# Restaurant food delivery robot with towed trolley

## Who needs it, and why
Hot pot restaurants carry heavy trays and raw ingredients from kitchen to table all evening. They want a robot waiter that carries one tray, tows a trolley and amuses guests. We build it and dealers sell it, so a dealer must be able to install and repair it on site with hand tools.

## Goals
- 100 a year.
- Fixed routes between kitchen and tables, with no building work.
- A figure with a face and voice, a screen for guests and a touch control for staff.
- A tray that lifts off for washing, and a trolley that uncouples without tools.

## Size and mass
- About 1,300 mm tall, at most 650 mm wide.
- 56 kg empty, trolley included.
- Tray rim between 650 and 850 mm high, with a flat area of at least 400 × 240 mm.

## Loads and duty
- 10 kg on the tray, 24 kg on the trolley.
- At least 0.5 m/s.
- 8 hours on one charge, half of them moving; 24 V, 197 W rated draw.
- Bends of 0.7 m radius, with the trolley keeping to the robot's track.
- Door sills of 6 mm. Drives up a dry 1 in 15 ramp, and stands on it without power.

## Safety
- Stops within 0.5 m of seeing a person or a foot.
- Doesn't tip when a guest presses the loaded tray's front edge with 100 N.
- An emergency stop that stays stopped until someone resets it.
- No finger trap where the trolley swings (ISO 13854, 25 mm).

## Environment
Indoor tile, sometimes wet; steam, grease, spilt broth and hair on the floor.

---

## What the wheels and the tray must take

I expect about 64 kg empty, so the loaded train is 64 + 34 = 98 kg. On 1 in 15 it pulls back with 98 × 9.81 / 15 = 64 N. Rolling drag at an assumed 1.6 % adds 15 N, which makes 79 N. On 150 mm wheels that is 79 × 0.075 / 2 = 3.0 N m each.

The other hard case is a guest pressing 100 N on the front edge of a full tray, far ahead of the wheels.

## Main choices

| Question | Chosen | Rejected | Why it loses |
|---|---|---|---|
| Finding the way | Magnetic floor tape and tags | Laser mapping | Routes are fixed, while chairs, guests and steam keep changing what a scanner sees |
| Wheels | Two sprung drive wheels amidships, four castors | The same, with rigid drive wheels | A 6 mm sill under the front castors lifts a rigid axle 6 × 221 / 371 = 3.6 mm, and drive is lost |
| Hitch | At the waist, 788 mm high | Near the floor | A low pivot must stand behind the skirt, which makes the train longer, and staff must stoop to it |
| Battery | Two sealed lead-acid blocks | Lithium pack | Lithium is lighter, but needs cell management and dangerous-goods shipping to dealers |
| Skin | Vacuum-formed ABS | Injection moulding | 100 sets a year don't justify large steel moulds |

## Keeping the drive wheels on the floor

Each drive rides on a milled arm, pivoted 90 mm ahead of the axle. It swings 5° each way, or 90 × sin 5° = 7.8 mm at the wheel. The spring is pressed from 80 to 53 mm and gives about 60 N. Its leverage turns that into 60 × 150 / 90 = 100 N at the tyre, and the drive's own weight brings it to about 135 N.

I use 4 N m of the gearmotor, against the 3.0 needed. With 60 W at 3,000 rpm, 40:1 and an assumed gear efficiency of 80 %, it could give 60 / 314 × 40 × 0.8 = 6.1 N m at its rated current and more at its peak, but the motor driver has to cap it at 4; the Oldham coupling takes 12. Two 6002 bearings sit inside the dished wheel, one on either side of its mid-plane, so the wheel load doesn't overhang them.

A trailing arm gains grip when it drives and loses it when it brakes. On wet tile (friction 0.3) the two tyres brake with little more than 60 N. Stronger springs would take load off the castors, so I keep these. A flat spring-steel bar, 20 × 4 mm, ties the arms together against leaning.

## The guest who leans on the tray

The front castors touch the floor 150 mm ahead of the axle. About that point, press and payload give 100 × 0.412 + 98 × 0.240 = 65 N m. The robot's 520 N, less 270 N on the springs, gives back only 250 × 0.150 = 38 N m, so it would pitch forward.

An omni wheel at 215 mm, 0.5 mm clear of the floor, changes this to 52 N m against 54 N m. I take the centre of mass over the axle; the batteries behind it help. The margin is thin and needs a test. Beyond it the robot nods 2°, until the drive arms hang on their lower stops; then its whole weight holds it, with 520 × 0.215 = 112 N m. Near a corner of the edge it does nod: about the line from omni wheel to front castor, 100 × 0.419 + 98 × 0.149 = 57 N m meet 250 × 0.183 = 46. Even with both springs' load on the nearer drive wheel, 520 × 0.183 − 270 × 0.080 = 74 N m then hold it.

## Arms that carry

The formed arms are only skin. Inside each is a bent steel tube, 20 × 20 × 1.5 mm, with two welded stubs screwed to blocks on the frame. A press near a tray corner puts about 120 N on one arm. With half the payload the moment is 120 × 0.537 + 49 × 0.365 = 82 N m. Divided by 595 mm³ that is 138 MPa, against a yield of 235.

## A trolley that follows

With four free castors the trolley would swing wide. One front castor is therefore locked in line. Its wheel runs 313 mm behind the hitch pin, and the drive axle lies 277 mm ahead of it, so the two tracks nearly match. In a 0.7 m bend the tow bar stands at 46°; the stops are at 65°.

The tow bar also pitches 8.6° each way on two ball studs, so neither vehicle hangs on the other at a ramp or sill. The swing's stops are 25 mm foam switches that cut the drives at a touch.

## What each family is made of

| Pieces | Material | Process | What it asks of the shape |
|---|---|---|---|
| Body, head and arm shells, tray | ABS, 3 mm | Vacuum forming | Draft; parted where the form would lock |
| Liners, ribs, sills, bumper, tray carrier | ABS | Routing | Flat, with rounded inside corners |
| Ears, collar, hitch cover, bosses, eye rings | PA12 | Powder printing | Few limits, no tools |
| Windows | Acrylic | Vacuum forming | Follow the shell's curve |
| Base plate, 6 mm | Steel S235 | Laser, tapping | Thick enough to thread |
| Posts, cantilevers, stubs | Steel S235 tube | Sawing or bending, welding | In posts and cantilevers, screw heads pass one wall and bear on the other |
| Waist and shoulder plates, 3 mm | Aluminium 5052 | Laser, folding | Clinch nuts for threads |
| Swing arms, pivot brackets | Aluminium 6061 | Milling | Bores that belong together made in one set-up or jig |
| Bearing housings, wheel hubs | Aluminium 6061 | Turning | Seats in one chucking |
| Axles, hitch tongue, fork | Steel C45 | Turning, milling | The axle's bearing seat ground |
| Tyres | TPU | Moulded onto the hub | Blasted, primed rim |
| Trolley frames, shelves, tow bar | Stainless 304 | Bending; pressing | One draw for each shelf |

Gearmotors, couplings, bearings, castors, batteries, motor driver, sensors, screens and switches are bought.

## Power, stopping and cables

Estimated draw is 13 W standing and 54 W towing. Four hours of each take 268 Wh of the blocks' 480 Wh.

Two depth sensors behind the low window watch the floor and the space up to the tray. The controller brakes at 0.5 m/s², so from 0.59 m/s it needs 0.59² / (2 × 0.5) = 0.35 m, plus reaction. If either sensor reports itself blind, the controller has to stop the robot, which isn't in the model yet.

Stop button, hitch switches and contact strip share one chain. It drops both drive relays and sets the motor brakes. The reset button gives a single pulse and bypasses none of the switches, so a stuck button can't restart the robot.

Motor leads stay low, with a loop for the moving arms. Leads for the screens and the head climb through the waist plate, then pass the right shoulder to the arm's screen and the neck tube to the head.

## Building and repairing it

Drives, castors and floor sensors go on the base plate first, then posts, frame plates, batteries and electronics. With its switches and obstacle sensors plugged in loose, the bare chassis can be tried on tape before any shell goes on. Sides, arms, front, tray, deck, back and head follow.

Two screws free the rear hatch, which opens onto batteries and boards. A drive comes out from below. The low window pulls off its magnets, so the sensors can be wiped. One pin with a clip frees the trolley.

## Check against the brief

| Target | Verdict |
|---|---|
| About 1,300 mm tall, 650 wide | Met: just under 1,300, and about 560 over the bumper |
| 56 kg | Missed: about 64 kg by estimate, 11.4 of it batteries. A 5 kg lithium pack would still leave 64 − 11.4 + 5 = 57.6 kg, so I ask the buyer whether 64, and a little more for the side wheels, hitch guard and swing stops below, will do |
| Tray height and area | Met: rim at 750 mm, flat area over 450 × 260 mm |
| 10 kg on tray, 24 kg on trolley | To be tested: the plain arm tubes hold by the sum above, their stubs and welds, with up to 82 / 0.174 = 471 N fore and aft on each, have to be worked out, the ABS carrier and the steel shelves are unproven |
| 0.5 m/s | Met: 75 rpm gives 0.59 m/s |
| 24 V, 197 W | Met once the cap is set: at 4 N m, the drives take less than their rated 7 × 24 = 168 W, which leaves at least 29 for the 13 standing and the brakes' 10; uncapped, short peaks of 14 A would take 336 W |
| 8 hours | To be tested; 268 of 480 Wh on estimated draw |
| 0.7 m bends, same track | Met: 46° of 65°, or of about 56° with 40 mm pads on the stops; about 15 mm inside the robot's track |
| 6 mm sill | To be tested, at a run: the arms have 7.8 mm, but with the sill's edge 29.4 mm ahead of the axle a drive wheel needs 135 × 0.0294 = 4.0 N m to climb from a standstill, and the drives' cap leaves nothing over for drag. The omni wheel meets the sill first and, under a full tray, needs about 264 × 15.6 / 19.5 = 211 N, against 107. Once stopped there, the robot must back off for a run. It has no sensors behind, so the controller has to be taught to do this only at the order of staff who watch the way |
| 1 in 15, dry | To be tested at the ramp's foot, where the drive wheels must drop 7.0 of their 7.8 mm; on the slope, 3.0 of 4 N m to climb, and brakes hold 107 N against 64 at a friction of just over 0.3 |
| Stop within 0.5 m | To be tested; about 0.41 m expected on the level. Down 1 in 15 it takes 49 + 64 − 15 = 98 of the drives' 107 N and a friction over 0.5, so a lower speed for ramps has to be worked out |
| 100 N on the tray | To be tested; at mid-edge 54 against 52 N m before it nods, 112 before it tips; near a corner it nods, with 74 against 57 before it tips |
| Emergency stop with reset | To be tested; the stop chain and its one-pulse reset provide for it |
| 25 mm finger gap | Missed at the hitch joint, as below, and at the swing's stops: 25 mm at first touch, but only 10 once momentum squeezes the foam by its 15 mm of overtravel. The pads must be at least 25 + 15 = 40 mm thick, and thicker still if the loaded trolley squeezes them further. The first 15 mm, met some 95 mm from the pin, cost about 9° of swing |
| Face, voice, screens | Met |
| Washable tray, tool-free trolley | Met |
| No building work; dealer repair | Met: tape on the floor, screwed assemblies |
| Steam, grease, broth, hair | Not shown: a sealed deck sheds spills, but seals for the wheel bearings and hair guards for castors and omni wheel have to be chosen, then tried on a dirty floor |

Weak spots, and what each still needs:
- **High hitch.** A snagged trolley lifts the front castors at about (520 − 270) × 0.221 / 0.788 = 70 N and tips the robot back at 520 × 0.221 / 0.788 = 146 N, while the drives could pull 2 × 6.1 / 0.075 = 163 N at their rated current, and more at their peak. The motor driver must therefore cap each wheel at 4 N m, or 2 × 4 / 0.075 = 107 N in all; the model still allows peaks of 8 N m. The current for that, about 3.5 × 4 / 6.1 = 2.3 A a motor, has to be set by measuring the pull. That can still lift the castors, so snags and the sill have to be tested at that cap.
- **Hitch joint.** Above the rod end, the 16 mm between the fork and the tow bar's clamp close to about 9 as the trolley swings, which can trap a finger. A guard that lets the trolley pitch and the pin be drawn has to be worked out.
- **Swing stops.** Thicker pads alone won't do: if a heavy trolley crushes 40 mm of foam, it swings on by more than 15° before the tow bar meets the yoke's steel. A firm stop that ends the swing sooner, and traps no finger itself, has to be worked out with them.
- **Side pushes.** Missed: at 1 m height I expect it to roll onto an arm's buffer from about 75 N. Omni wheels just clear of the floor, fore and aft of each drive wheel, must catch it; how far out they stand, and how much of bumper and hem must give way to them beside the pivot brackets, has to be worked out.
- **Contact strip.** It is only 8 mm thick. Creeping up to a table at 0.1 m/s, the loaded train brakes on wet tile in 98 × 0.1² / (2 × (62 + 15)) = 0.0064 m, before any delay in strip, relays and brakes, so a slower creep or a thicker strip has to be worked out. At full speed the sensors must do the stopping, so the controller stops the robot as soon as steam or grease blinds one; creeping on won't do, as the tray reaches about 290 mm ahead of the strip. A trial with steam and a greasy window must show that each sensor notices when it is blind.
- **Wet ramps.** Facing downhill at a friction of 0.3, the tyres hold about 62 N, and 1 in 15 pulls with 64, so the train may creep. The dealer therefore lays anti-slip tape under the drive wheels' tracks on every ramp; its grip when wet and greasy has to be tested.

The model that follows doesn't have the side wheels, the hitch guard or the better swing stops yet. Like the drives' cap, the stop for a blind sensor, the slower creep or thicker contact strip, and the lower speed and the tape on ramps, they guard people, so the robot isn't released without them, nor before the buyer has answered on weight.

design.py (build123d, millimetres) builds the pieces and their assembly, and ends with product, the parts list, where each made piece names the folder of its shop programs. Its other words: bodies: what moves as one, the first standing still; joins: how the copies of a body hold; joints: a tree, each at 0 in the pose drawn; stops: copies that meet at the end of a range; rolls: how it runs on the floor; springs: their two ends; cables: drawn only; order: each copy with the way it comes from, and how far; show: about six seconds of the product at work; along: threaded on before the wire is fixed; in_place: wound, tied or threaded where it sits; carries: the load of its use; yearly: how many are made in a year; spec: the ratings, loads, sizes and flows of such a product; drives: what moves each axis; tools: tool points with their payload; tolerances: datums, sizes and fits that matter, by piece. Part 1 of 4:

FILE: design.py
import functools
import math

from build123d import *


SIDES = (-1, 1)  # right, left


def pairs(points):
    """These points on the right side, then on the left."""
    return [(x, s * y) for s in SIDES for x, y in points]


# Outer skin
WALL = 3  # formed ABS shells
GLUE = 0.1  # bond line
BAND = 110  # half the width between the two blue sides
LINER_T = 6
RIM = BAND + LINER_T  # a side shell's trimmed edge
BUMPER_Z, SILL_Z, HEM_Z = 25, 45, 85
CROWN_X = -50  # where the body is widest
# Blue body. Each row: height, front wall, front corner's y, half width, back
CAPE = [(30, 184, 210, 274, -283), (190, 184, 209, 274, -279), (330, 184, 208, 270, -268), (460, 184, 202, 256, -240),
        (580, 184, 186, 220, -197), (690, 184, 148, 171, -145), (790, 186, 140, 158, -143), (880, 190, 137, 152, -153),
        (955, 187, 135, 149, -168), (1002, 165, 135, 149, -176), (1028, 130, 135, 149, -179), (1030, 106, 114, 128, -159),
        (1032, 80, 84, 98, -130), (1035, 50, 60, 70, -80)]
APRON_X = 184  # the skirt front's trimmed edge
SEAM_Z = 690  # skirt front to chest, behind the tray
# Skirt front. Each row: height, nose, half width at the trimmed edge
APRON = [(20, 261, 189), (190, 260, 188), (330, 257, 184), (460, 253, 181), (580, 242, 170), (660, 222, 130), (720, 214, 112)]
CHEST_X, DECK_Z = 95, 1018
# Chest. Each row: height, nose, how far the edges lie back, length of the corner, half width
CHEST = [(660, 221, 34, 14, 109), (730, 214, 29, 14, 109), (810, 214, 28, 14, 109), (890, 208, 27, 14, 109), (950, 201, 26, 16, 109),
         (996, 172, 22, 24, 109), (1015, 127, 8, 30, 107), (1021, 70, 2, 30, 98)]
HEAD_Z = 1178  # the ears' height
FACE_X, CAP_X = 55, -30  # seams of the head
# Head, from the middle to the ear. Each row: y, cheek, back, top, bottom, chin crease, size of the edge rounds
HEAD = [(40, 183, -112, 1299, 1050, 1100, 1), (105, 146, -106, 1297, 1056, 1100, 1), (149, 125, -86, 1276, 1069, 1100, 0.85),
        (157, 74, -60, 1249, 1088, 1106, 0.55), (163, 52, -42, 1230, 1125, 1138, 0.3), (164, 40, -14, 1208, 1148, 1158, 0.18)]
BROW_R, BROW_LEAN, CHIN, CREASE_BLEND = 76, 31, 12, 5
ARM_Y, ARM_Z, ARM_SPLAY = 180, 1000, 4.5  # the halves part at this y and height, and lean outward below it
ARM_H = 28  # half the arm's thickness
# Arm, from the shoulder to the hand. Each row: outer edge x, z; inner edge x, z; share of the thickness
ARM = [(28, 1027, 56, 1027, -0.2), (26, 1026, 58, 1026, 0.3), (10, 1020, 74, 1020, 0.75), (-5, 1000, 88, 1000, 1), (-9, 965, 89, 965, 1), (-26, 915, 86, 915, 1),
       (-42, 860, 84, 860, 1), (-51, 780, 85, 810, 1), (-51, 672, 91, 752, 1), (70, 670, 150, 745, 1), (230, 674, 230, 738, 1),
       (340, 676, 340, 736, 1), (425, 678, 425, 736, 1), (458, 681, 458, 734, 0.9), (472, 690, 472, 727, 0.45), (474, 694, 474, 724, -0.2)]
TRAY_X, TRAY_Z = 390, 750
TRAY_L, TRAY_W, TRAY_H, TRAY_R = 344, 538, 25, 34
TRAY_RIM, TRAY_DEPTH, LEDGE_W, LEDGE_H = 19, 20, 8, 4  # a ledge runs round the foot of its wall

# Standard parts. Heads: diameter, height, key
UP, DOWN, FORE, AFT = (0, 0, 1), (0, 0, -1), (1, 0, 0), (-1, 0, 0)
LOW, HIGH = (Align.CENTER, Align.CENTER, Align.MIN), (Align.CENTER, Align.CENTER, Align.MAX)
LEAD_IN = 0.5
CLEAR = {3: 3.4, 4: 4.5, 5: 5.5, 6: 6.6}  # ISO 273 medium
HEAD_HOLE = {4: 8, 5: 10, 6: 11}  # DIN 974
CAP_HEAD = {3: (5.5, 3, 2.5), 4: (7, 4, 3), 5: (8.5, 5, 4), 6: (10, 6, 5)}  # ISO 4762
BUTTON_HEAD = {4: (7.6, 2.2, 2.5), 6: (10.5, 3.3, 4)}  # ISO 7380
PAN_HEAD = {2.9: (5.5, 2.4), 3.5: (6.6, 2.9), 4.8: (9.1, 4)}
PILOT = {2.9: 2.3, 3.5: 2.8, 4.8: 3.8}
LOCK_NUT = {6: (10, 7)}  # ISO 7040: across flats, height
CLINCH = {3: (4.2, 6.3, 1.5), 4: (5.4, 7.9, 2), 6: (8.7, 11, 4)}  # hole, body, height
INSERT_L = {4: 6, 5: 7}
WASHER = {5: (5.3, 10, 1), 6: (6.4, 12, 1.6)}  # ISO 7089: bore, outside, thickness
GROMMET_HOLE = 20

# Drive. Its pieces lie along z, which points outward on each side
WHEEL_D, WHEEL_W, TRACK = 150, 40, 390
AXLE_Z, WHEEL_Y = WHEEL_D / 2, (TRACK - WHEEL_W) / 2
RIM_D, RIM_T, WEB_T, BOSS_D, BOSS_L = 130, 5, 4, 30, 20  # hub
GEAR_Y, GEAR_W, GEAR_L, MOTOR_L = 129, 60, 42, 53  # gearmotor of the 60 frame
BRAKE_D, BRAKE_L = 40, 20  # its spring-applied brake
GEAR_PCD, GEAR_PILOT, PILOT_L, GEAR_SHAFT, GEAR_SHAFT_L = 70, 36, 3, 12, 20  # its mounting face and shaft
SWING_T, SWING_R, SWING_RANGE = 32, 41, 5
PIVOT_X, PIVOT_R, PIVOT_D, BUSH_D = 90, 12, 10, 12
TAIL_X, TAIL_T, TAIL_HOLE = -72, 12, 16
SWING_Y, HOUSING_Y = GEAR_Y + SWING_T / 2, GEAR_Y + SWING_T
FLANK_LEAN = math.degrees(math.asin((SWING_R - PIVOT_R) / PIVOT_X))
# A flat bar ties the two arms, and twists when the body leans: it moves their load to the outer wheel, 30 N for each mm
ROLL_BAR_W, ROLL_BAR_T, ROLL_BAR_AT, ROLL_BAR_SCREWS, ROLL_BAR_TAP = 20, 4, 40, (-8, 8), 14  # so far along the arm's lower flank
ROLL_BAR = Pos(0, 0, AXLE_Z) * Rot(0, -FLANK_LEAN, 0) * Pos(ROLL_BAR_AT, 0, -SWING_R - ROLL_BAR_T)
ROLL_BAR_HOLES = pairs([(0, SWING_Y + y) for y in ROLL_BAR_SCREWS])
BEARING_BORE, BEARING_D, BEARING_W, RACE_D = 15, 32, 9, 20.4  # 6002
AXLE_SEAT, HOUSING_SEAT = BEARING_BORE, BEARING_D  # j6 under the rings that turn, H7 round those that stand and must slide
RELIEF_D, RELIEF_W = AXLE_SEAT - 0.4, 1  # for the grinding wheel, at the axle's collar
BEARING_FLOAT = 0.2  # the outer spacer is so much shorter than the inner one
FLANGE_T, BARREL_D, BARREL_L, MOUTH_D, SPACER_L = 6, 42, 47, 26, 6
BEARING_Z = (20, 20 + BEARING_W + SPACER_L)  # from the housing's flange
CIRCLIP_GROOVE, CIRCLIP_T = 33.7, 1.2  # DIN 472
COUPLING_Y, COUPLING_D, HUB_L, DISC_L, TENON_W, TENON_H, SET_SCREW_L = GEAR_Y + 4, 26, 16, 10, 6, 3.5, 6  # Oldham coupling
AXLE_Y, AXLE_NOSE, COLLAR_D, AXLE_L, AXLE_TAP = COUPLING_Y + HUB_L + DISC_L, HUB_L, 19, 71, 15
WEB_Y = WHEEL_Y + WHEEL_W - WEB_T
KEYS = [(4, 14, 8, 3.5), (5, 16, 61.5, 4.5)]  # DIN 6885: width, length, middle along the axle, floor's radius
END_WASHER_D, END_WASHER_T = 22, 3
CHEEK_GAP, BRACKET_W, BRACKET_L, BRACKET_H = SWING_T + 2.4, 54, 52, 23
BRACKET_HOLES, BRACKET_SINK = [(28, -16), (28, 16)], 9
BRACKET_DOWELS, DOWEL_D, DOWEL_L, DOWEL_SINK = [(35, -22), (35, 22)], 4, 12, 7  # they square each drive to the base plate
DOWELS, DOWEL_HOLE = pairs([(PIVOT_X + x, SWING_Y + y) for x, y in BRACKET_DOWELS]), 4.1  # tight in the bracket, a slip fit in the plate: square within 0.15 degrees
PIN_HEAD, PIN_L, PIN_GROOVE = 15, 58, 8
# 61 N of spring and the drive's own weight put 135 N on each wheel. On wet tile (friction 0.3) the tyres brake with 62 N; the loaded train's service stop takes 49
SPRING_X, SPRING_D, SPRING_WIRE, SPRING_COILS, SPRING_FREE = -60, 22, 2, 9, 80
BRIDGE_Z, BRIDGE_T, BRIDGE_W = 134, 6, 25  # its underside
BRIDGE_LEGS, BRIDGE_FOOT, BRIDGE_HOLES = (-91.5, 111.5), 35, (-116, 136)
BRIDGE_TAPS = [(6, SPRING_X), (4, 0)]  # for the spring's guide and the buffer
SPRING_Z = AXLE_Z + TAIL_T / 2
GUIDE_D, GUIDE_WALL, GUIDE_L, DROOP_D, DROOP_T = 12, 2.5, 89, END_WASHER_D, 10
BUFFER_D, BUFFER_H = 15, 10
DRIVE = [Pos(0, 0, AXLE_Z) * Rot(-90 * s, 0, 0) for s in SIDES]
GEAR_HOLES = [(GEAR_PCD / 2 * math.cos(math.radians(a)), GEAR_PCD / 2 * math.sin(math.radians(a))) for a in range(45, 360, 90)]

# Chassis
BASE_T = 6
BASE_Z, BASE_INSET = HEM_Z + BASE_T, WALL + 1.6
CUT_OUTS = [(-36, 36, 11, 135), (-80, 106, 126, 164), (-80, 80, 155, 220), (-20, 20, 210, 241), (-160, -100, 170, 210)]  # motor, swing arm, wheel, hub, lightening: x and y from and to
BASE_WINDOWS, BASE_WINDOW_W, BASE_TAB_Y = [(-228, -128), (-106, -56), (112, 160)], 136, 150  # under the battery box and between the front castors; how far out the plate reaches ahead of the side shells
BASE_CABLE_HOLE = (52, 0)
CASTOR_D, CASTOR_W, CASTOR_TRAIL, CASTOR_PLATE, CASTOR_HOLES = 60, 22, 21, 60, 48
CASTOR_PINS = [(171, 105), (-200, 130)]  # one at each corner
CASTOR_ROOM, SILL_ROOM = CASTOR_TRAIL + CASTOR_D / 2 + 3, 50  # bumper and sills keep so far from a pin, for the wheel to swing round
CORNERS = [(x, s * y) for x, y in CASTOR_PINS for s in SIDES]
CASTOR_SCREWS = [(x + i * CASTOR_HOLES / 2, y + j * CASTOR_HOLES / 2) for x, y in CORNERS for i in SIDES for j in SIDES]
# An omni wheel under the nose, shimmed 0.5 clear of the floor, takes the load when the robot brakes hard or a guest leans on the tray
NOSE_X, NOSE_D, NOSE_W, NOSE_H, NOSE_PLATE_L, NOSE_HOLES_X, SHIM_T = 215, 50, 22, 83, 40, 28, 1.5
NOSE_SCREWS = [(NOSE_X + i * NOSE_HOLES_X / 2, j * CASTOR_HOLES / 2) for i in SIDES for j in SIDES]
NOSE_AXLE = (NOSE_X, 0, HEM_Z - SHIM_T - NOSE_H + NOSE_D / 2)
SILL_INSIDE, SILL_CENTRE, FRONT_SILL_W, FRONT_SILL_Y = 0.9, -48, 19, 165  # the inner edge is the outer one scaled down
SILL_SCREWS, FRONT_SILL_SCREWS = [(148, 208), (45, 247), (-80, 255), (-190, 219), (-263, 60)], [(242, 55)]
FRONT_SILL_BOLTS = [(234, 82)]  # from below, into the base plate
BUMPER_PROUD, STRIP_X, STRIP_BEND = 8, 0, 60  # the contact strip is as thick as the bumper stands proud, and runs back to the axle on each side
STRIP_LEAD = (259, 25)  # where the contact strip's cable leaves it
SHEET_T = 2  # brackets and battery box
FLOOR_X, FLOOR_W, FLOOR_FOOT, FLOOR_HOLE_X, FLOOR_HOLE_Y = (94, -100), 90, 28, -17, 32  # tape sensor and tag reader
FLOOR_SENSOR_Z, FLOOR_SENSOR_H = 25, 20
# Two depth sensors of 120 by 65 degrees stand close behind the low window. The right one looks down, from the floor at the toes to the level;
# the left one up, from the level to the tray's front edge
PROBE_X, PROBE_Y, PROBE_DROP, PROBE_TILT = 233, 31, 11, 28  # their lenses; the one that looks up lies so far under the window's middle, the other over it
PROBE_W, PROBE_L, PROBE_EAR, PROBE_EAR_T, PROBE_HOLE_Y, PROBE_PLUG = 38, 25, 8, 3, 24, 14
MOUNT_W, MOUNT_KNEE, MOUNT_FOOT, MOUNT_HOLES = 60, 26, 55, pairs([(-46, 20)])  # their brackets
MOUNTS = [Pos(PROBE_X, s * PROBE_Y, BASE_Z) for s in SIDES]
BATTERY_L, BATTERY_W, BATTERY_H, TERMINAL_X, TERMINAL_Y = 181, 76, 167, -76, 24  # 12 V 20 Ah block
BOX_X, BOX_H, BOX_Y, BOX_BUFFER = (-240, -48), 32, 78, 10  # the foam buffer is squeezed to 7
BATTERY_X = BOX_X[1] - SHEET_T - BATTERY_L / 2
SIDE_PAD_T, SIDE_PAD_X = 3, 56  # foam, squeezed to 2
BOX_EAR_W, BOX_EAR_Y, LID_X, LID_POST, LID_L, LID_W, LID_T = 20, 88, -148, 85, 50, 150, 3  # two posts stand on each other
LID_Z = BASE_Z + SHEET_T + 2 * LID_POST
PAD_T = 2 * LID_POST - BATTERY_H + 1  # foam, squeezed by 1
FUSE_TAB, FUSE_L, FUSE_H = 2, 43, 14

# Frame and electrics
TUBE, TUBE_WALL, TUBE_R = 20, 1.5, 2.5  # posts and cantilevers
BORE = TUBE - 2 * TUBE_WALL
POST_X, POST_Y, POST_TOP = (75, -100), 100, 990
FOOT_L, FOOT_W, FOOT_HOLE_X = 64, 28, 22
POST_Z, FOOT_Y = BASE_Z + BASE_T, POST_Y + (TUBE - FOOT_W) / 2
POSTS = pairs([(x, POST_Y) for x in POST_X])
FOOT_SCREWS = pairs([(x + e * FOOT_HOLE_X, FOOT_Y) for x in POST_X for e in SIDES])
WAIST_Z, SHOULDER_Z, PLATE_T, PLATE_Y = 780, 985, 3, 109  # the plates' upper faces
PLATE_X, PLATE_FLANGE, PLATE_BOLT = (POST_X[0] - TUBE / 2, POST_X[1] + TUBE / 2), 30, 19
PLATE_CABLES, WAIST_RIB_SCREW, SHOULDER_RIB_SCREW, DRIVER_HOLE = pairs([(-45, 25)]), (48, 40), (48, 77), 10
LINER_SCREW_Z = (272, 735, 932)
STUB_X, STUB_Y, STUB_SCREW_Y, STUB_SCREW_WAY, STUB_HOLE, STUB_GAP = 25, 35, (45, 80), 13, 36, 4  # the stubs pass so far clear of the plates
CORE_W, CORE_T, CORE_L = 15, 8, STUB_SCREW_Y[1] + STUB_SCREW_Y[0] - 2 * STUB_Y
STUB_Z = (WAIST_Z + STUB_GAP + TUBE / 2, SHOULDER_Z - PLATE_T - STUB_GAP - TUBE / 2)
BLOCK_W, BLOCK_H, BLOCK_L, BLOCK_HOLE, BLOCK_SCREW_Y = 20, 25, 70, 8, (60, 96)  # the wide holes take up the welded arm's tolerance
BLOCK_X = STUB_X - TUBE / 2 - BLOCK_W / 2
NECK_X, NECK_D, NECK_BORE, NECK_PCD, NECK_TOP, NECK_SPIGOT, NECK_TAP = 15, 60, 32, 49, 1046, 38, 13
NECK_STEM, STEM_TOP, HEAD_SCREW_Z, HEAD_SCREW_SEAT, SOCKET_D = 44, 1120, (1090, 1110), 32, 54  # the head sits on a stem and is screwed from behind
NECK_HOLES = [(NECK_PCD / 2 * math.cos(math.radians(a)), NECK_PCD / 2 * math.sin(math.radians(a))) for a in range(45, 360, 90)]
DECK_POSTS, DECK_POST_L = pairs([(48, 57), (-70, 70)]), DECK_Z - WALL - SHOULDER_Z
PANEL_Z, PANEL_BOLT_Z, PANEL_CABLES = (293, 660), (310, 640), [(-55, 605), (55, 605)]
POST_HOLES = [(6, FORE, (WAIST_Z - PLATE_BOLT, SHOULDER_Z - PLATE_BOLT)), (6, AFT, PANEL_BOLT_Z), (4, (0, 1, 0), LINER_SCREW_Z)]  # screw, the side it comes from, heights
PANEL_X = POST_X[1] - TUBE / 2 - PLATE_T  # its face toward the hatch
DRIVER_Z, DRIVER_HOLE_Y = 352, 70
TIE_Z, TIE_W, TIE_H, TIE_SLOT = 302, 12, 6, (3, 5)  # cable ties at the panel's foot
TIES = {"probes": -70, "floor": -48, "Right": -26, "Left": 26, "battery": 48}
BOARD_T, BOARD_POST, BOARD_POST_D, BOARD_EDGE = 1.6, 10, 4.2, 5
BOARDS = {"power": (140, 96, 0, 440), "controller": (120, 90, -35, 538), "audio": (60, 45, 65, 538)}  # length, height, y, z
BOARD_HOLES = [(y + i * (w / 2 - BOARD_EDGE), z + j * (h / 2 - BOARD_EDGE)) for w, h, y, z in BOARDS.values() for i in SIDES for j in SIDES]
EYE_PLUG = (0, -7)
# Where the plugs stand on each board
PLUGS = {"power": {"battery": (-50, -38), "driver": (-24, -38), "brake 1": (30, -40), "brake 2": (14, -40), "bumper": (48, -38), "charge": (-50, 39), "switch": (-30, 39), "stop": (-10, 38), "controller": (38, 41)},
         "controller": {"power": (-32, -38), "driver": (-8, -38), "tape": (8, -38), "tag": (26, -38), "probe 1": (52, -16), "probe 2": (52, 8),
                        "chest": (-36, 38), "arm": (32, 38), "eye 1": (-8, 38), "eye 2": (8, 38), "audio": (-52, 0)},
         "audio": {"controller": (0, -16), "speaker 1": (8, 16), "speaker 2": (-8, 16)}}
BOARD_X = PANEL_X + PLATE_T - BOARD_POST
# Screws of hatch and back shell: height, and x of the metal that they go into
BOSSES = [(112, BOX_X[0]), (595, PANEL_X), (645, PANEL_X), (SHOULDER_Z - PLATE_BOLT, PLATE_X[1])]

# Body shells
SEAM = 0.5
LOW_WINDOW_W, LOW_WINDOW_H, LOW_WINDOW_R, LOW_WINDOW_Z, LOW_WINDOW_LAP = 320, 65, 5, 157, 8
WINDOW_LEDGE, WINDOW_SEAT_T, MAGNET_Y, MAGNET_D, MAGNET_T, MAGNET_ROOM, MAGNET_BOSS = 4, 4.5, 146, 10, 3, 16, 20  # the window lies on a ledge, and a magnet holds each end
PROBE_SEATS = {s: Pos(0, 0, LOW_WINDOW_Z - s * PROBE_DROP - BASE_Z) * Rot(0, -s * PROBE_TILT, 0) * Pos(-PROBE_L, 0, 0) for s in SIDES}  # on their brackets
PROBES = [mount * PROBE_SEATS[s] for mount, s in zip(MOUNTS, SIDES)]  # each looks along x
SCREEN_W, SCREEN_H, SCREEN_Z = 154, 85, 871
BEZEL_W, BEZEL_RISE = 8, 4.2
LCD_W, LCD_H, LCD_T, LCD_X, FRAME_SCREW_Z = 165, 100, 6, 170, 56  # 7 inch panel
LCD_GAP, LCD_PAD_T = 2, 3  # the foam behind it is squeezed by a third
HATCH_Z, BACK_X = 620, -115
# The liners' windows
LINER_WINDOWS = [[(-228, 50), (158, 50), (158, 252), (-228, 252)], [(-228, 292), (158, 292), (158, 715), (-104, 715), (-200, 450)],
                 [(-100, 755), (158, 755), (158, 916), (-100, 916)], [(-100, 948), (110, 948), (110, 1000), (-100, 1000)]]
RIB_T, RIB_Y, RIB_ARM = 6, 87, 21
SEAL_T, SEAL_SQUEEZE = 5, 1.5  # closed-cell foam under the deck, pressed against the shells and the neck
COLLAR_X, COLLAR_R, COLLAR_FLARE = 48, 72, 12
BOSS_OD, BOSS_SINK, BOSS_FLOOR = 20, 9, 5
COVER_X, COVER_Y, COVER_Z, COVER_R, COVER_T = -212, 85, (660, 812), 20, 3  # hitch cover
NOTCH_Z, NOTCH_GAP = 750, 3  # above this height the cover narrows, and lies so far inside the yoke's wings
SWITCH_Y, SWITCH_Z, STOP_Z, STOP_HOLE = 40, 712, 915, 22.3  # the stop button stands between the shoulders, well above the hitch (IEC 60947-5-1)
STOP_RISE, STOP_SAG = 0.1, 0.35  # the shell's curve under the button's flange, and under its nut
COVER_SCREWS, COVER_BOSS_D, COVER_BOSS_L, INSERT_SINK = pairs([(671, 73), (804, 62)]), 14, 11, 0.3  # height and y, from inside the back shell

# Head
EYE_Y, EYE_Z, EYE_HOLE, LENS_D = 77, 1177, 48, 36
DISH_DEPTH, DISH_R, DISH_SLOPE = 7, 27, 32
RING_D, RING_BACK, LENS_FLANGE, LENS_SEAT, LENS_RISE = 56, -21, 40, -12, 9  # from the face's skin
EYE_BOARD_W, EYE_SCREW_X = 26, 24
EAR_X, EAR_Y, EAR_W, EAR_H, EAR_R, EAR_RIM = 12, 175, 83, 94, 20, 5
THROAT_Z, CROWN_Z = 1122, HEAD_Z + EAR_H / 2  # the silver band is parted at the ears, to leave its tools
HEAD_RIB_WINDOW = (262, 196, 55)  # width, height, radius
BAFFLE_Y, SPEAKER_D = 151, 50
NECK_PAD_T, NECK_BLOCK_W, NECK_BLOCK_H = 10, 90, 26
LIP_RISE, LIP_TOP, LIP_BOTTOM = 8, (60, 1101), (42, 1060)  # half width and height of its upper and lower edge
# Arms and tray
LIMB_Y, LIMB_Z, LIMB_R, LIMB_END, LIMB_TOP = 191, 705, 60, 440, 985  # the cantilever's centre line
SEAT_X, SEAT_Z, TRAY_SCREW_X, KEY_HOLE = 208, 712, (270, 410), 10
CARRIER_X, CARRIER_Y, CARRIER_RAIL, CARRIER_BAR = (246, 534), 232, 62, 22
PEGS, PEG_EAR, CAP_T = pairs([(TRAY_X + e * 152.5, 249.5) for e in SIDES]), 17, 2  # rubber pegs stand in the corners of the tray's hollow rim
CARRIER_Z, TRAY_FLOOR = LIMB_Z + TUBE / 2 + CAP_T, TRAY_Z - TRAY_DEPTH - WALL
ARM_PAD_Z, ARM_PAD_X = 880, (170, 340)
ARM_COVER = [(50, -25, 27), (28, -146, 28)]  # centre and radius of its upper and lower end, on the arm
ARM_LCD_W, ARM_LCD_H, ARM_LCD_Y, ARM_LCD_SHIFT, ARM_COVER_BACK = 42, 70, -98, -2.5, 21  # which lies so far off the middle of its glass
ARM_LCD_BOARD, ARM_LCD_GLASS, ARM_LCD_LIP = (47.6, 95, BOARD_T), (47.6, 81, 3.7), 1.5  # 3.2 inch module, in a rebate behind the cover's lip
ARM_LCD_PLUG, ARM_SEAT_T, ARM_SEAT_LAP = (12, 40, -BOARD_T - 6), 2, 4
ARMS = [Pos(0, s * ARM_Y, ARM_Z) * Rot(90 + s * ARM_SPLAY, 0, 0) for s in SIDES]

# Hitch and trolley. The trolley's pieces are placed from the hitch pin
HITCH_X, HITCH_Z, HITCH_RANGE, TROLLEY_YAW = -277, WAIST_Z + 8, 65, -5
TONGUE_D, TONGUE_FRONT, TONGUE_SCREW_X, TONGUE_TAP = 20, 58, (45, -70), 15
BACK_HOLES = [(BOSS_SINK, z) for z, x in BOSSES[2:]] + [(TONGUE_D + 2, HITCH_Z), (24, SWITCH_Z)]  # screws, tongue, wires
FORK_D, FORK_FRONT, FORK_BACK, FORK_SLOT, HITCH_PIN_D = 40, 37, -14, 16, 10  # from the pin; the rod end tilts in the slot
FORK_FLOOR, FORK_SCREW, FORK_SEAT = 20, 26.5, FORK_FRONT - 4  # the slot's end; where the screw's head and the tongue bear
SPIGOT_D, SPIGOT_FLAT, YOKE_T, YOKE_H, YOKE_WING, YOKE_SEAT = 16, 6.5, 6, 32, 71, 51  # the yoke is keyed on the tongue's spigot, ahead of the fork
# The yoke's buffers are soft switching pads: a touch cuts the drives, and at the stop the tow bar is still 25 from steel and cover (ISO 13854, a finger)
CUSHION_W, CUSHION_T, CUSHION_HOLE = 40, 25, 8
TOW_X, TOW_D, TOW_WALL, TOW_R = -60, 22, 1.2, 60
# The tow bar's open ends are pinned over two ball studs on the front legs, so that it pitches until its mouths meet their necks: 36 up or down at the hitch
STUD_L, STUD_NECK, STUD_BALL, STUD_BORE, STUD_HOLLOW, TOW_LAP = 24, 14, 19.2, 10, 5, 18
STUD_TIP = round(math.sqrt(STUD_BALL**2 - STUD_NECK**2) / 2, 2)  # the ball ends as wide as its neck
TOW_PIN_D, TOW_PIN_L, TOW_PIN_HOLE = 6, 24, 6.2
TOW_PITCH = math.degrees(math.acos(STUD_NECK / 2 / math.hypot(TOW_LAP, TOW_D / 2 - TOW_WALL)) - math.atan2(TOW_LAP, TOW_D / 2 - TOW_WALL))
CLAMP_W, CLAMP_H, CLAMP_FRONT, CLAMP_BACK, CLAMP_SCREW_Z = 30, 46, 30, 15.5, 16  # from the tow bar's centre
LEG, LEG_WALL, LEG_X, LEG_Y, HANDLE_Z, HANDLE_R = 25, 1.2, (-283, -913), 175, 850, 75
TOW_PIN_X = LEG_X[0] + LEG / 2 + STUD_L
SHELF_Z, SHELF_W, SHELF_T, SHELF_FLANGE, SHELF_RIM, SHELF_DEPTH, SHELF_BOLT = (200, 490, 760), 380, 0.8, 30, 16, 12, 17
SHELF_L, SHELF_HOLE = LEG_X[0] - LEG_X[1] - LEG, 7
SLEEVE_D, SLEEVE_WALL = 10, 1.5
STEM_D, STEM_W, STEM_H, STEM_TRAIL, PLUG_T, PLUG_TIGHT, LOCK_W = 75, 25, 100, 30, 3, 0.06, 6  # the trolley's castors
# The front left castor is locked in line. It lies about as far behind the hitch as the drive axle lies ahead, so the trolley follows in the robot's track
STEM_TURN = (68, 180, 180, 180)  # front right and left, rear right and left
RACE_R, FORK_END_R, HOOD_X, PEDAL_TIP, PEDAL_FLANGE = 24, 15, 46, (84, 3), 11  # the brake's hood reaches out from the swivel, and the pedal rises from it
TROLLEY = Pos(HITCH_X, 0, 0) * Rot(0, 0, TROLLEY_YAW)
LEGS = [(x, s * LEG_Y) for x in LEG_X for s in SIDES]
STEMS = [TROLLEY * Pos(x, y, STEM_H) * Rot(0, 0, turn) for (x, y), turn in zip(LEGS, STEM_TURN)]


def along(points, t, closed=False):
    """The uniform cubic B-spline of these control points at t, from 0 to 1; an open one runs from the first point to the last."""
    beyond = lambda end, near: tuple(2 * a - b for a, b in zip(end, near))
    net = [points[-1], *points, *points[:2]] if closed else [beyond(*points[:2]), *points, beyond(points[-1], points[-2])]
    k = min(int(t * (len(net) - 3)), len(net) - 4)
    f = t * (len(net) - 3) - k
    weights = ((1 - f) ** 3, 3 * f**3 - 6 * f * f + 4, 1 + 3 * f * (1 + f - f * f), f**3)
    return tuple(sum(w * p[i] for w, p in zip(weights, net[k:])) / 6 for i in range(3))


def faired(cage, inset, closed=False, density=4):
    """A smooth solid lofted inside a cage of rows, each running anticlockwise about the loft's way; inset: so far inside that skin."""
    nv, nu, step, wires = (len(cage) - 1) * density, (len(cage[0]) - (not closed)) * density, 1e-4, []
    for i in range(nv + 1):
        row, ahead = ([along(column, i / nv + e) for column in zip(*cage)] for e in (0, step))
        points, outline = [], []
        for j in range(nu + (not closed)):
            p, pu, pv = (Vector(along(r, j / nu + e, closed)) for r, e in ((row, 0), (row, step), (ahead, 0)))
            points.append(p - ((pu - p) / step).cross((pv - p) / step).normalized() * inset)
            outline.append(p)
        if i in (0, nv):  # the two ends stay flat
            flat = (outline[nu // 3] - outline[0]).cross(outline[2 * nu // 3] - outline[0]).normalized()
            level = (points[nu // 2] - outline[0]).dot(flat)
            points = [p - flat * ((p - outline[0]).dot(flat) - level) for p in points]
        edge = Edge.make_spline(points, periodic=closed, parameters=list(range(nu + 1)))
        wires.append(Wire([edge] if closed else [edge, Edge.make_line(points[-1], points[0])]))
    return Solid.make_loft(wires)


def both_sides(half, z):
    """A level row from its left half, anticlockwise seen from above."""
    return [(x, y, z) for x, y in half] + [(x, -y, z) for x, y in half[::-1]]


@functools.cache
def cape(inset=0.0):
    cage = []
    for z, front, corner, width, back in CAPE:
        rise, stub = (width - corner) / (0.62 * (front - CROWN_X)), min(85, corner - 50)
        cage.append(both_sides([(front + (RIM - stub) / 40, stub), (front + (RIM - corner + 28) / 40, corner - 28), (front + (RIM - corner) / 40, corner),
                                (front - 30, corner + 28 * rise), (CROWN_X + 0.38 * (front - CROWN_X), width), (CROWN_X + 0.4 * (back - CROWN_X), width),
                                (CROWN_X + 0.83 * (back - CROWN_X), 0.75 * width), (back, 0.3 * width)], z))
    return faired(cage, inset)


@functools.cache
def apron(inset=0.0):
    cage = []
    for z, nose, width in APRON:
        bulge = nose - APRON_X
        cage.append(both_sides([(APRON_X - 0.3 * bulge, 1.11 * width), (APRON_X + 0.52 * bulge, 0.78 * width), (nose, 0.3 * width)], z))
    return faired([[(x, -y, z) for x, y, z in row] for row in cage], inset)


@functools.cache
def chest(inset=0.0):
    cage = []
    for z, nose, sag, corner, width in CHEST:
        wall = [(x, width + crown - (x - CHEST_X) / 40) for x, crown in ((min(CHEST_X, nose - sag - corner) - 25, 0.4), (nose - sag - corner, 0.8), (nose - sag, 0.5))]
        cage.append(both_sides([*wall, (nose - 0.7 * sag, width - 20), (nose - 0.3 * sag, 0.6 * width), (nose, 0.22 * width)], z))
    return faired([[(x, -y, z) for x, y, z in row] for row in cage], inset)


@functools.cache
def head(inset=0.0):
    def ring(y, cheek, back, top, bottom, crease, f):
        r, lean, chin = BROW_R * f, BROW_LEAN * f, CHIN * f
        side = [(back + r * 0.9, top), (back + 8 * f, top - 8 * f), (back, (top + bottom) / 2), (back + 8 * f, bottom + 8 * f), (back + r * 0.9, bottom),
                (0, bottom - 3 * f), (cheek - chin - 30 * f, bottom + 2 * f), (cheek - chin, bottom + 4 * f), (cheek - 0.15 * chin, crease - CREASE_BLEND * f), (cheek, crease),
                (cheek, crease + CREASE_BLEND * f), (cheek - 0.38 * lean, (top + crease) / 2 - 10 * f), (cheek - 0.8 * lean, top - r), (cheek - lean, top - 5 * f), (cheek - lean - r - 40 * f, top + f)]
        return [(x, y, z) for x, z in side[::-1]]
    return faired([ring(-y, *r) for y, *r in HEAD[::-1]] + [ring(*r) for r in HEAD], inset, closed=True)


@functools.cache
def arm(inset=0.0):
    """Half an arm, lying on its parting face: x forward, y up."""
    across = [(-0.004, -0.5), (0.004, 0.3), (0.02, 0.9), (0.2, 1), (0.5, 1), (0.8, 1), (0.98, 0.9), (0.996, 0.3), (1.004, -0.5)]
    cage = [[(x0 + t * (x1 - x0), z0 + t * (z1 - z0) - ARM_Z, ARM_H * (-0.5 + (h + 0.5) * (share + 0.5) / 1.5)) for t, h in across[::-1]] for x0, z0, x1, z1, share in ARM]
    return faired(cage, inset)


def slab(x=(-2000, 2000), y=(-2000, 2000), z=(-2000, 2000)):
    return Solid.make_box(x[1] - x[0], y[1] - y[0], z[1] - z[0], Plane((x[0], y[0], z[0])))


def cross_section(solid, plane):
    return max((solid & Face.make_rect(3000, 3000, plane)).faces(), key=lambda f: f.area)


def level(solid, z):
    """The solid's outline at height z, laid on the floor."""
    return Pos(0, 0, -z) * cross_section(solid, Plane.XY.offset(z))


def tangent(solid, point, way):
    """The plane that touches the skin where a line from outside, through point along way, meets it."""
    hits = max(solid.faces(), key=lambda f: f.area).find_intersection_points(Axis(Vector(point) - Vector(way) * 900, way))
    spot, normal = min(hits, key=lambda h: h[0].dot(Vector(way)))
    normal = -normal if normal.dot(Vector(way)) > 0 else normal
    return Plane(spot, Vector(0, 0, 1).cross(normal), normal)


def across(x):
    """A sketch plane at x that extrudes forward: y to the right, z up."""
    return Plane.YZ.offset(x)


def side_view(y):
    """A sketch plane at y that extrudes toward -y: x to the right, z up."""
    return Plane.XZ.offset(-y)


def at(point, way=(0, 0, 1), x=None):
    """A place whose z axis points along way."""
    return Location(Plane(point, x or ((0, -1, 0) if abs(way[0]) == 1 else (1, 0, 0)), way))


def profile(*points):
    """A closed outline of (radius, height) points, to be revolved about z."""
    return Face(Wire.make_polygon([(r, 0, z) for r, z in points]))


def rims(part, *circles):
    """The circular edges with these (diameter, height)."""
    return [e for e in part.edges().filter_by(GeomType.CIRCLE) if any(abs(2 * e.radius - d) + abs(e.arc_center.Z - z) < 1e-3 for d, z in circles)]


def mirrored(part, plane=Plane.XZ):
    with BuildPart() as other:
        add(part.mirror(plane))
    return other.part


@functools.cache
def make_cap_screw(d, length):
    across_head, height, key = CAP_HEAD[d]
    with BuildPart() as screw:
        revolve(profile((0, -length), (0.39 * d, -length), (d / 2, 0.12 * d - length), (d / 2, 0), (across_head / 2, 0), (across_head / 2, 0.9 * height), (0.45 * across_head, height), (0, height)), Axis.Z)
        with BuildSketch(Plane.XY.offset(height)):
            RegularPolygon(key / 2, 6, major_radius=False)
        extrude(amount=-0.55 * height, mode=Mode.SUBTRACT)
    return screw.part


@functools.cache
def make_button_screw(d, length):
    across_head, height, key = BUTTON_HEAD[d]
    with BuildPart() as screw:
        Cylinder(across_head / 2, height, align=LOW)
        fillet(rims(screw, (across_head, height)), 0.85 * height)
        Cylinder(d / 2, length, align=HIGH)
        chamfer(rims(screw, (d, -length)), 0.12 * d)
        with BuildSketch(Plane.XY.offset(height)):
            RegularPolygon(key / 2, 6, major_radius=False)
        extrude(amount=-0.6 * height, mode=Mode.SUBTRACT)
    return screw.part


@functools.cache
def make_tapping_screw(d, length):
    across_head, height = PAN_HEAD[d]
    with BuildPart() as screw:
        revolve(profile((0, -length), (0.1 * d, -length), (d / 2, 0.8 * d - length), (d / 2, 0), (across_head / 2, 0), (across_head / 2, height), (0, height)), Axis.Z)
        fillet(rims(screw, (across_head, height)), 0.45 * height)
        with Locations((0, 0, height)), PolarLocations(0, 2, angular_range=180):
            Box(0.9 * d, 0.2 * d, height, mode=Mode.SUBTRACT)
    return screw.part


@functools.cache
def make_nut(d, flats, height):
    with BuildPart() as nut:
        with BuildSketch():
            RegularPolygon(flats / 2, 6, major_radius=False)
        extrude(amount=height)
        Hole(d / 2)
    return nut.part


@functools.cache
def make_lock_nut(d):
    flats, height = LOCK_NUT[d]
    with BuildPart() as nut:
        add(make_nut(d, flats, 0.74 * height))
        Cylinder(0.47 * flats, height, align=LOW)
        Hole(d / 2)
    return nut.part


@functools.cache
def make_ring(bore, outside, height, start=0):
    """Washer, insert, clinch stand-off, bearing ring, or the room that a coil spring takes."""
    with BuildPart() as ring:
        with BuildSketch(Plane.XY.offset(start)):
            Circle(outside / 2)
            Circle(bore / 2, mode=Mode.SUBTRACT)
        extrude(amount=height)
    return ring.part


def make_insert(d):
    return make_ring(d, d + 1, INSERT_L[d], -INSERT_L[d])


@functools.cache
def make_clinch_nut(d):
    hole, body, height = CLINCH[d]
    with BuildPart() as nut:
        Cylinder(body / 2, height, align=LOW)
        Cylinder(hole / 2, 0.9, align=HIGH)
        Hole(d / 2)
    return nut.part


def make_standoff(d, flats, length, stud=0):
    with BuildPart() as post:
        with BuildSketch():
            RegularPolygon(flats / 2, 6, major_radius=False)
        extrude(amount=length)
        with Locations((0, 0, length)):
            Hole(d / 2, 2.5 * d)
        if stud:
            Cylinder(d / 2, stud, align=HIGH)
        else:
            Hole(d / 2, 2.5 * d)
    return post.part


@functools.cache
def make_dowel(d, length):
    """ISO 2338."""
    with BuildPart() as dowel:
        Cylinder(d / 2, length, align=LOW)
        chamfer(dowel.edges().filter_by(GeomType.CIRCLE), 0.1 * d)
    return dowel.part


def make_magnet():
    with BuildPart() as magnet:
        Cylinder(MAGNET_D / 2, MAGNET_T, align=LOW)
        chamfer(magnet.edges().filter_by(GeomType.CIRCLE), 0.15)
    return magnet.part


def make_key(w, length):
    """DIN 6885 A, square; it lies along z with its underside on x = 0."""
    with BuildPart() as key:
        with BuildSketch(Plane.YZ):
            SlotOverall(length, w, rotation=90)
        extrude(amount=w)
    return key.part


def make_grommet(panel):
    with BuildPart() as grommet:
        with Locations((0, 0, 1), (0, 0, -panel - 1)):
            Cylinder(GROMMET_HOLE / 2 + 1.5, 2)
        fillet(grommet.edges().filter_by(GeomType.CIRCLE), 0.8)
        Cylinder(GROMMET_HOLE / 2, panel, align=HIGH)
        Hole(7)
    return grommet.part


def make_gearmotor():
    with BuildPart() as case:
        with BuildSketch():
            RectangleRounded(GEAR_W, GEAR_W, 3)
        extrude(amount=-GEAR_L)
        with BuildSketch(Plane.XY.offset(-GEAR_L)) as motor:
            Rectangle(GEAR_W - 1, GEAR_W - 1)
            chamfer(motor.vertices(), 9)
        extrude(amount=-MOTOR_L)
        chamfer(case.edges().group_by(Axis.Z)[0], 2)
        with Locations((0, 0, -GEAR_L - MOTOR_L)):
            Cylinder(BRAKE_D / 2, BRAKE_L, align=HIGH)
        Cylinder(GEAR_PILOT / 2 - 0.02, PILOT_L, align=LOW)
        chamfer(case.edges().sort_by(Axis.Z)[-1], LEAD_IN)
        with Locations(GEAR_HOLES):
            Hole(2.5, 15)
        Hole(GEAR_SHAFT / 2 + 0.05, 20)
    return case.part


def make_gearmotor_shaft():
    with BuildPart() as shaft:
        with Locations((0, 0, GEAR_SHAFT_L)):
            Cylinder(GEAR_SHAFT / 2 - 0.01, GEAR_SHAFT_L + 19.9, align=HIGH)
        chamfer(shaft.edges().filter_by(GeomType.CIRCLE), LEAD_IN)
        with Locations((KEYS[0][3], 0, GEAR_SHAFT_L - KEYS[0][2])):
            add(make_key(*KEYS[0][:2]))
    return shaft.part


def make_coupling_hub():
    """Its tenon stands at the far end, at 45 degrees to the keyway."""
    with BuildPart() as hub:
        Cylinder(COUPLING_D / 2, HUB_L + TENON_H - 0.2, align=LOW)
        chamfer(hub.edges().filter_by(GeomType.CIRCLE), LEAD_IN)
        with Locations(Pos(0, 0, HUB_L) * Rot(0, 0, -45)), GridLocations(0, TENON_W + COUPLING_D, 1, 2):
            Box(COUPLING_D, COUPLING_D, TENON_H, align=LOW, mode=Mode.SUBTRACT)
        with BuildSketch():
            Circle(GEAR_SHAFT / 2)
            Rectangle(7.8, KEYS[0][0], align=(Align.MIN, Align.CENTER))
        extrude(amount=HUB_L + TENON_H, mode=Mode.SUBTRACT)
        with Locations(at((COUPLING_D / 2, 0, HUB_L / 2), FORE)):
            Hole(2, 5.5)
    return hub.part


def make_coupling_disc():
    """It slides on both tenons; origin in its middle."""
    with BuildPart() as disc:
        Cylinder(COUPLING_D / 2, DISC_L - 0.1)
        with Locations(*[Pos(0, 0, e * DISC_L / 2) * Rot(0, 0, e * 45) for e in SIDES]):
            Box(2 * COUPLING_D, TENON_W + 0.04, 2 * TENON_H, mode=Mode.SUBTRACT)
    return disc.part


def make_set_screw():
    """ISO 4026 M4; origin in its top face."""
    with BuildPart() as screw:
        Cylinder(2, SET_SCREW_L, align=HIGH)
        chamfer(rims(screw, (4, -SET_SCREW_L)), 0.75)
        with BuildSketch():
            RegularPolygon(1, 6, major_radius=False)
        extrude(amount=-2.5, mode=Mode.SUBTRACT)
    return screw.part


def roll_bar_taps():
    """On both flanks, so that one arm serves either side; z points out of the flank."""
    return [Rot(0, 0, -e * FLANK_LEAN) * at((ROLL_BAR_AT, e * SWING_R, SWING_T / 2 + z), (0, e, 0)) for e in SIDES for z in ROLL_BAR_SCREWS]


def make_swing_arm():
    lean = math.radians(FLANK_LEAN)
    flank = [(x + r * math.sin(lean), r * math.cos(lean)) for x, r in ((0, SWING_R), (PIVOT_X, PIVOT_R))]
    with BuildPart() as link:
        with BuildSketch() as outline:
            Circle(SWING_R)
            with Locations((PIVOT_X, 0)):
                Circle(PIVOT_R)
            Polygon(*[(x, -y) for x, y in flank], *flank[::-1], align=None)
            Rectangle(-TAIL_X, TAIL_T, align=(Align.MAX, Align.CENTER))
            fillet([v for v in outline.vertices() if abs(abs(v.Y) - TAIL_T / 2) < 1e-3 and v.X > TAIL_X + 1], 7)
        extrude(amount=SWING_T)
        Hole(GEAR_PILOT / 2)
        with Locations(GEAR_HOLES):
            Hole(CLEAR[5] / 2)
        with Locations((PIVOT_X, 0)):
            Hole(BUSH_D / 2)
        chamfer(rims(link, *[(d, z) for d in (GEAR_PILOT, BUSH_D) for z in (0, SWING_T)]), LEAD_IN)
        with Locations(at((SPRING_X, 0, SWING_T / 2), (0, 1, 0))):
            Cylinder(TAIL_HOLE / 2, 2 * TAIL_T, mode=Mode.SUBTRACT)
        with Locations(roll_bar_taps()):
            Hole(2.5, ROLL_BAR_TAP + 3)
    return link.part


def make_anti_roll_bar():
    with BuildPart() as bar:
        with BuildSketch():
            RectangleRounded(ROLL_BAR_W, 2 * HOUSING_Y, 3)
            with Locations(ROLL_BAR_HOLES):
                Circle(CLEAR[5] / 2, mode=Mode.SUBTRACT)
        extrude(amount=ROLL_BAR_T)
    return bar.part


def make_bush():
    with BuildPart() as bush:
        revolve(profile((PIVOT_D / 2, -9), (BUSH_D / 2 - 0.5, -9), (BUSH_D / 2, -8.2), (BUSH_D / 2, 0), (9, 0), (9, 1), (PIVOT_D / 2, 1)), Axis.Z)
    return bush.part


def make_bearing_housing():
    seat_end = BEARING_Z[1] + BEARING_W
    with BuildPart() as housing:
        revolve(profile((HOUSING_SEAT / 2, -PILOT_L), (GEAR_PILOT / 2 - 0.02, -PILOT_L), (GEAR_PILOT / 2 - 0.02, 0), (SWING_R, 0), (SWING_R, FLANGE_T), (BARREL_D / 2, FLANGE_T),
                        (BARREL_D / 2, BARREL_L), (MOUTH_D / 2, BARREL_L), (MOUTH_D / 2, seat_end), (HOUSING_SEAT / 2, seat_end)), Axis.Z)
        chamfer(rims(housing, (HOUSING_SEAT, -PILOT_L), (GEAR_PILOT - 0.04, -PILOT_L), (BARREL_D, BARREL_L), (2 * SWING_R, FLANGE_T)), LEAD_IN)
        fillet(rims(housing, (BARREL_D, FLANGE_T)), 2)
        with Locations((0, 0, BEARING_Z[0])):
            Cylinder(CIRCLIP_GROOVE / 2, CIRCLIP_T + 0.1, align=HIGH, mode=Mode.SUBTRACT)
        with Locations(GEAR_HOLES):
            Hole(CLEAR[5] / 2)
    return housing.part

def make_circlip():
    with BuildPart() as ring:
        with BuildSketch():
            Circle(CIRCLIP_GROOVE / 2)
            with Locations((0, -0.6)):
                Circle(CIRCLIP_GROOVE / 2 - 2.6, mode=Mode.SUBTRACT)
            with Locations((-5.8, -12.9), (5.8, -12.9)):
                Circle(2.6)
                Circle(1.25, mode=Mode.SUBTRACT)
            Rectangle(6.6, CIRCLIP_GROOVE, align=(Align.CENTER, Align.MAX), mode=Mode.SUBTRACT)
        extrude(amount=CIRCLIP_T)
    return ring.part


def make_inner_spacer():
    with BuildPart() as spacer:
        Cylinder(10, SPACER_L, align=LOW)
        Hole(BEARING_BORE / 2 + 0.1)
    return spacer.part


def make_outer_spacer():
    with BuildPart() as spacer:
        Cylinder(BEARING_D / 2 - 0.1, SPACER_L - BEARING_FLOAT, align=LOW)
        Hole(13.5)
    return spacer.part


def make_axle(stock=0):
    """stock: what is left on the bearing seat for grinding."""
    shoulder, hub_seat, nose, slip = HOUSING_Y + BEARING_Z[0] - AXLE_Y, WEB_Y - AXLE_Y - 3, GEAR_SHAFT / 2 - 0.02, BEARING_BORE / 2 - 0.02
    with BuildPart() as axle:
        revolve(profile((0, 0), (nose, 0), (nose, AXLE_NOSE), (COLLAR_D / 2, AXLE_NOSE), (COLLAR_D / 2, shoulder), (AXLE_SEAT / 2 + stock, shoulder),
                        (AXLE_SEAT / 2 + stock, hub_seat - 1), (slip, hub_seat), (slip, AXLE_L), (0, AXLE_L)), Axis.Z)
        chamfer(rims(axle, (2 * nose, 0), (2 * slip, AXLE_L)), LEAD_IN)
        add(make_ring(RELIEF_D, 2 * COLLAR_D, RELIEF_W, shoulder), mode=Mode.SUBTRACT)
        with Locations((0, 0, AXLE_L)):
            Hole(3, AXLE_TAP + 4)
        for w, length, z, floor in KEYS:
            with Locations((floor, 0, z)):
                add(make_key(w, length), mode=Mode.SUBTRACT)
    return axle.part


def make_wheel_hub():
    web = WHEEL_W - WEB_T
    with BuildPart() as hub:
        revolve(profile((RIM_D / 2 - RIM_T, 0), (RIM_D / 2, 0), (RIM_D / 2, WHEEL_W), (BOSS_D / 2, WHEEL_W), (BOSS_D / 2, web + BOSS_L),
                        (BEARING_BORE / 2, web + BOSS_L), (BEARING_BORE / 2, web), (RIM_D / 2 - RIM_T, web)), Axis.Z)
        fillet(rims(hub, (RIM_D - 2 * RIM_T, web), (BOSS_D, WHEEL_W)), 3)
        chamfer(rims(hub, (BEARING_BORE, web), (BOSS_D, web + BOSS_L), (RIM_D - 2 * RIM_T, 0)), LEAD_IN)
        with BuildSketch():
            Rectangle(9.8, KEYS[1][0], align=(Align.MIN, Align.CENTER))  # DIN 6885 keyway
        extrude(amount=web + BOSS_L, mode=Mode.SUBTRACT)
    return hub.part


def make_tyre():
    with BuildPart() as tyre:
        with BuildSketch(Plane.XZ) as tread:
            with BuildLine():
                Polyline((WHEEL_D / 2 - 1.5, 0), (RIM_D / 2, 0), (RIM_D / 2, WHEEL_W), (WHEEL_D / 2 - 1.5, WHEEL_W))
                ThreePointArc((WHEEL_D / 2 - 1.5, WHEEL_W), (WHEEL_D / 2, WHEEL_W / 2), (WHEEL_D / 2 - 1.5, 0))
            make_face()
            fillet(tread.vertices().group_by(Axis.X)[-1], 3)
        revolve(axis=Axis.Z)
    return tyre.part


def make_end_washer():
    with BuildPart() as washer:
        Cylinder(END_WASHER_D / 2, END_WASHER_T, align=LOW)
        chamfer(rims(washer, (END_WASHER_D, END_WASHER_T)), LEAD_IN)
        Hole(CLEAR[6] / 2)
    return washer.part


def make_pivot_bracket():
    """Origin on the pivot's axis, which runs along y."""
    top = HEM_Z - AXLE_Z
    with BuildPart() as bracket:
        with BuildSketch(Plane.XY.offset(top)):
            with Locations((BRACKET_L / 2 - PIVOT_R, 0)):
                RectangleRounded(BRACKET_L, BRACKET_W, 3)
            RectangleRounded(2 * PIVOT_R + 16, CHEEK_GAP, 5.5, mode=Mode.SUBTRACT)
        extrude(amount=-BRACKET_H)
        with Locations(at((0, 0, top - BRACKET_H), DOWN)), Locations(BRACKET_HOLES):
            CounterBoreHole(CLEAR[6] / 2, 5.5, BRACKET_SINK)
        with Locations([(x, y, top) for x, y in BRACKET_DOWELS]):
            Hole(DOWEL_D / 2, DOWEL_SINK)
            with Locations((0, 0, -DOWEL_SINK)):
                Cone(0, DOWEL_D / 2, 0.3 * DOWEL_D, align=HIGH, mode=Mode.SUBTRACT)
        with Locations(at((0, 0, 0), (0, 1, 0))):
            Cylinder(PIVOT_D / 2, BRACKET_W, mode=Mode.SUBTRACT)
        chamfer([e for e in bracket.edges().filter_by(GeomType.CIRCLE) if e.is_closed and abs(e.arc_center.Y) > BRACKET_W / 2 - 0.01], LEAD_IN)
    return bracket.part


def make_pivot_pin():
    with BuildPart() as pin:
        Cylinder(PIN_HEAD / 2, 3, align=LOW)
        Cylinder(PIVOT_D / 2 - 0.025, PIN_L, align=HIGH)
        chamfer(rims(pin, (PIN_HEAD, 3), (PIVOT_D - 0.05, -PIN_L)), LEAD_IN)
        add(make_ring(PIN_GROOVE, PIN_HEAD, 1.1, -BRACKET_W - 1.2), mode=Mode.SUBTRACT)  # DIN 6799 groove
    return pin.part


def make_e_clip():
    with BuildPart() as clip:
        add(make_ring(PIN_GROOVE, 16, 1))
        Box(PIN_GROOVE + 1, 0.8 * PIN_GROOVE, 3, align=(Align.MIN, Align.CENTER, Align.CENTER), mode=Mode.SUBTRACT)
    return clip.part


def make_spring_bridge():
    (rear, front), low, high = BRIDGE_LEGS, BRIDGE_T / 2, BRIDGE_Z - BASE_Z + BRIDGE_T / 2
    with BuildPart() as bridge:
        with BuildSketch(Plane.XZ):
            with BuildLine():
                FilletPolyline((rear - BRIDGE_FOOT, low), (rear, low), (rear, high), (front, high), (front, low), (front + BRIDGE_FOOT, low), radius=1.5 * BRIDGE_T)
            trace(line_width=BRIDGE_T)
        extrude(amount=BRIDGE_W / 2, both=True)
        with Locations([(x, 0) for x in BRIDGE_HOLES]):
            Hole(CLEAR[6] / 2)
        for d, x in BRIDGE_TAPS:
            with Locations((x, 0)):
                Hole(d / 2)
    return bridge.part


def make_spring():
    return make_ring(SPRING_D - 2 * SPRING_WIRE, SPRING_D, BRIDGE_Z - SPRING_Z)


def make_spring_guide():
    """Hangs from the bridge on one long screw, so that a drive comes out from below."""
    return make_ring(GUIDE_D - 2 * GUIDE_WALL, GUIDE_D, GUIDE_L)


def make_droop_washer():
    with BuildPart() as washer:
        Cylinder(DROOP_D / 2, DROOP_T, align=LOW)
        Hole(0.485 * GUIDE_D)  # stretched onto the guide
    return washer.part


def make_buffer():
    with BuildPart() as buffer:
        Cylinder(BUFFER_D / 2, BUFFER_H, align=HIGH)
        fillet(rims(buffer, (BUFFER_D, -BUFFER_H)), 2)
        Cylinder(2, 10, align=LOW)
    return buffer.part


def hem_inside():
    outline = level(cape(), HEM_Z)
    return outline.transform_geometry(Matrix([[SILL_INSIDE, 0, 0, SILL_CENTRE * (1 - SILL_INSIDE)], [0, SILL_INSIDE, 0, 0], [0, 0, 1, 0]]))


def make_base_plate():
    tapped = {6: CASTOR_SCREWS + NOSE_SCREWS + pairs([(PIVOT_X + x, SWING_Y + y) for x, y in BRACKET_HOLES] + [(x, SWING_Y) for x in BRIDGE_HOLES]) + FOOT_SCREWS,
              5: pairs([(LID_X, BOX_EAR_Y)] + FRONT_SILL_BOLTS),
              4: pairs([(x + FLOOR_HOLE_X, FLOOR_HOLE_Y) for x in FLOOR_X]) + [tuple((place * Pos(*hole)).position)[:2] for place in MOUNTS for hole in MOUNT_HOLES]}
    with BuildPart() as plate:
        with BuildSketch() as outline:
            add(level(cape(BASE_INSET), BASE_Z))
            add(level(apron(BASE_INSET), BASE_Z) & slab(y=(-RIM + 2, RIM - 2)))
            add(level(apron(BASE_INSET), BASE_Z) & slab(x=(APRON_X + 1.5, 400), y=(-BASE_TAB_Y, BASE_TAB_Y)))
            with Locations((APRON_X - 15, 0)):
                Rectangle(40, 2 * (RIM - 2))
        extrude(amount=BASE_T, dir=UP)
        with BuildSketch() as ways:
            for x0, x1, y0, y1 in CUT_OUTS:
                with Locations(pairs([((x0 + x1) / 2, (y0 + y1) / 2)])):
                    Rectangle(x1 - x0, y1 - y0)
            for x0, x1 in BASE_WINDOWS:
                with Locations(((x0 + x1) / 2, 0)):
                    Rectangle(x1 - x0, BASE_WINDOW_W)
            fillet(ways.vertices(), 2.5)
        extrude(amount=BASE_T, mode=Mode.SUBTRACT)
        with BuildSketch():
            for d, points in (*tapped.items(), (DOWEL_HOLE, DOWELS), (CLEAR[5], pairs(SILL_SCREWS)), (GROMMET_HOLE, [BASE_CABLE_HOLE])):
                with Locations(points):
                    Circle(d / 2)
        extrude(amount=BASE_T, mode=Mode.SUBTRACT)
    return plate.part


def make_sill():
    """The left half of the silver hem; turned over, it is the right half."""
    with BuildPart() as sill:
        with BuildSketch():
            add(level(cape(), HEM_Z) & slab(y=(GLUE, 400)))
            add(hem_inside(), mode=Mode.SUBTRACT)
            Rectangle(400, 2 * FRONT_SILL_Y, align=(Align.MIN, Align.CENTER), mode=Mode.SUBTRACT)
            with Locations(CASTOR_PINS):
                Circle(SILL_ROOM, mode=Mode.SUBTRACT)
            with Locations(SILL_SCREWS):
                Circle(PILOT[4.8] / 2, mode=Mode.SUBTRACT)
        extrude(amount=HEM_Z - SILL_Z, dir=UP)
    return sill.part


def make_front_sill():
    outline = level(apron(WALL + GLUE), HEM_Z)
    with BuildPart() as sill:
        with BuildSketch():
            add(outline & slab(x=(APRON_X + 2, 400), y=(-FRONT_SILL_Y, FRONT_SILL_Y)))
            add(Pos(-FRONT_SILL_W, 0) * outline, mode=Mode.SUBTRACT)
            with Locations(pairs(CASTOR_PINS)):
                Circle(SILL_ROOM, mode=Mode.SUBTRACT)
            with Locations(pairs(FRONT_SILL_SCREWS)):
                Circle(PILOT[4.8] / 2, mode=Mode.SUBTRACT)
            with Locations(pairs(FRONT_SILL_BOLTS)):
                Circle(CLEAR[5] / 2, mode=Mode.SUBTRACT)
        extrude(amount=HEM_Z - SILL_Z, dir=UP)
    return sill.part


@functools.cache
def hem(proud):
    """The skirt's outline so far out, the hollow between front and side rounded for the contact strip."""
    with BuildSketch(mode=Mode.PRIVATE) as outline:
        add(level(cape(-proud), HEM_Z))
        add(level(apron(-proud), HEM_Z))
        fillet(outline.vertices().filter_by_position(Axis.X, APRON_X - 10, APRON_X + 20), STRIP_BEND - proud)
    return outline.sketch.face()
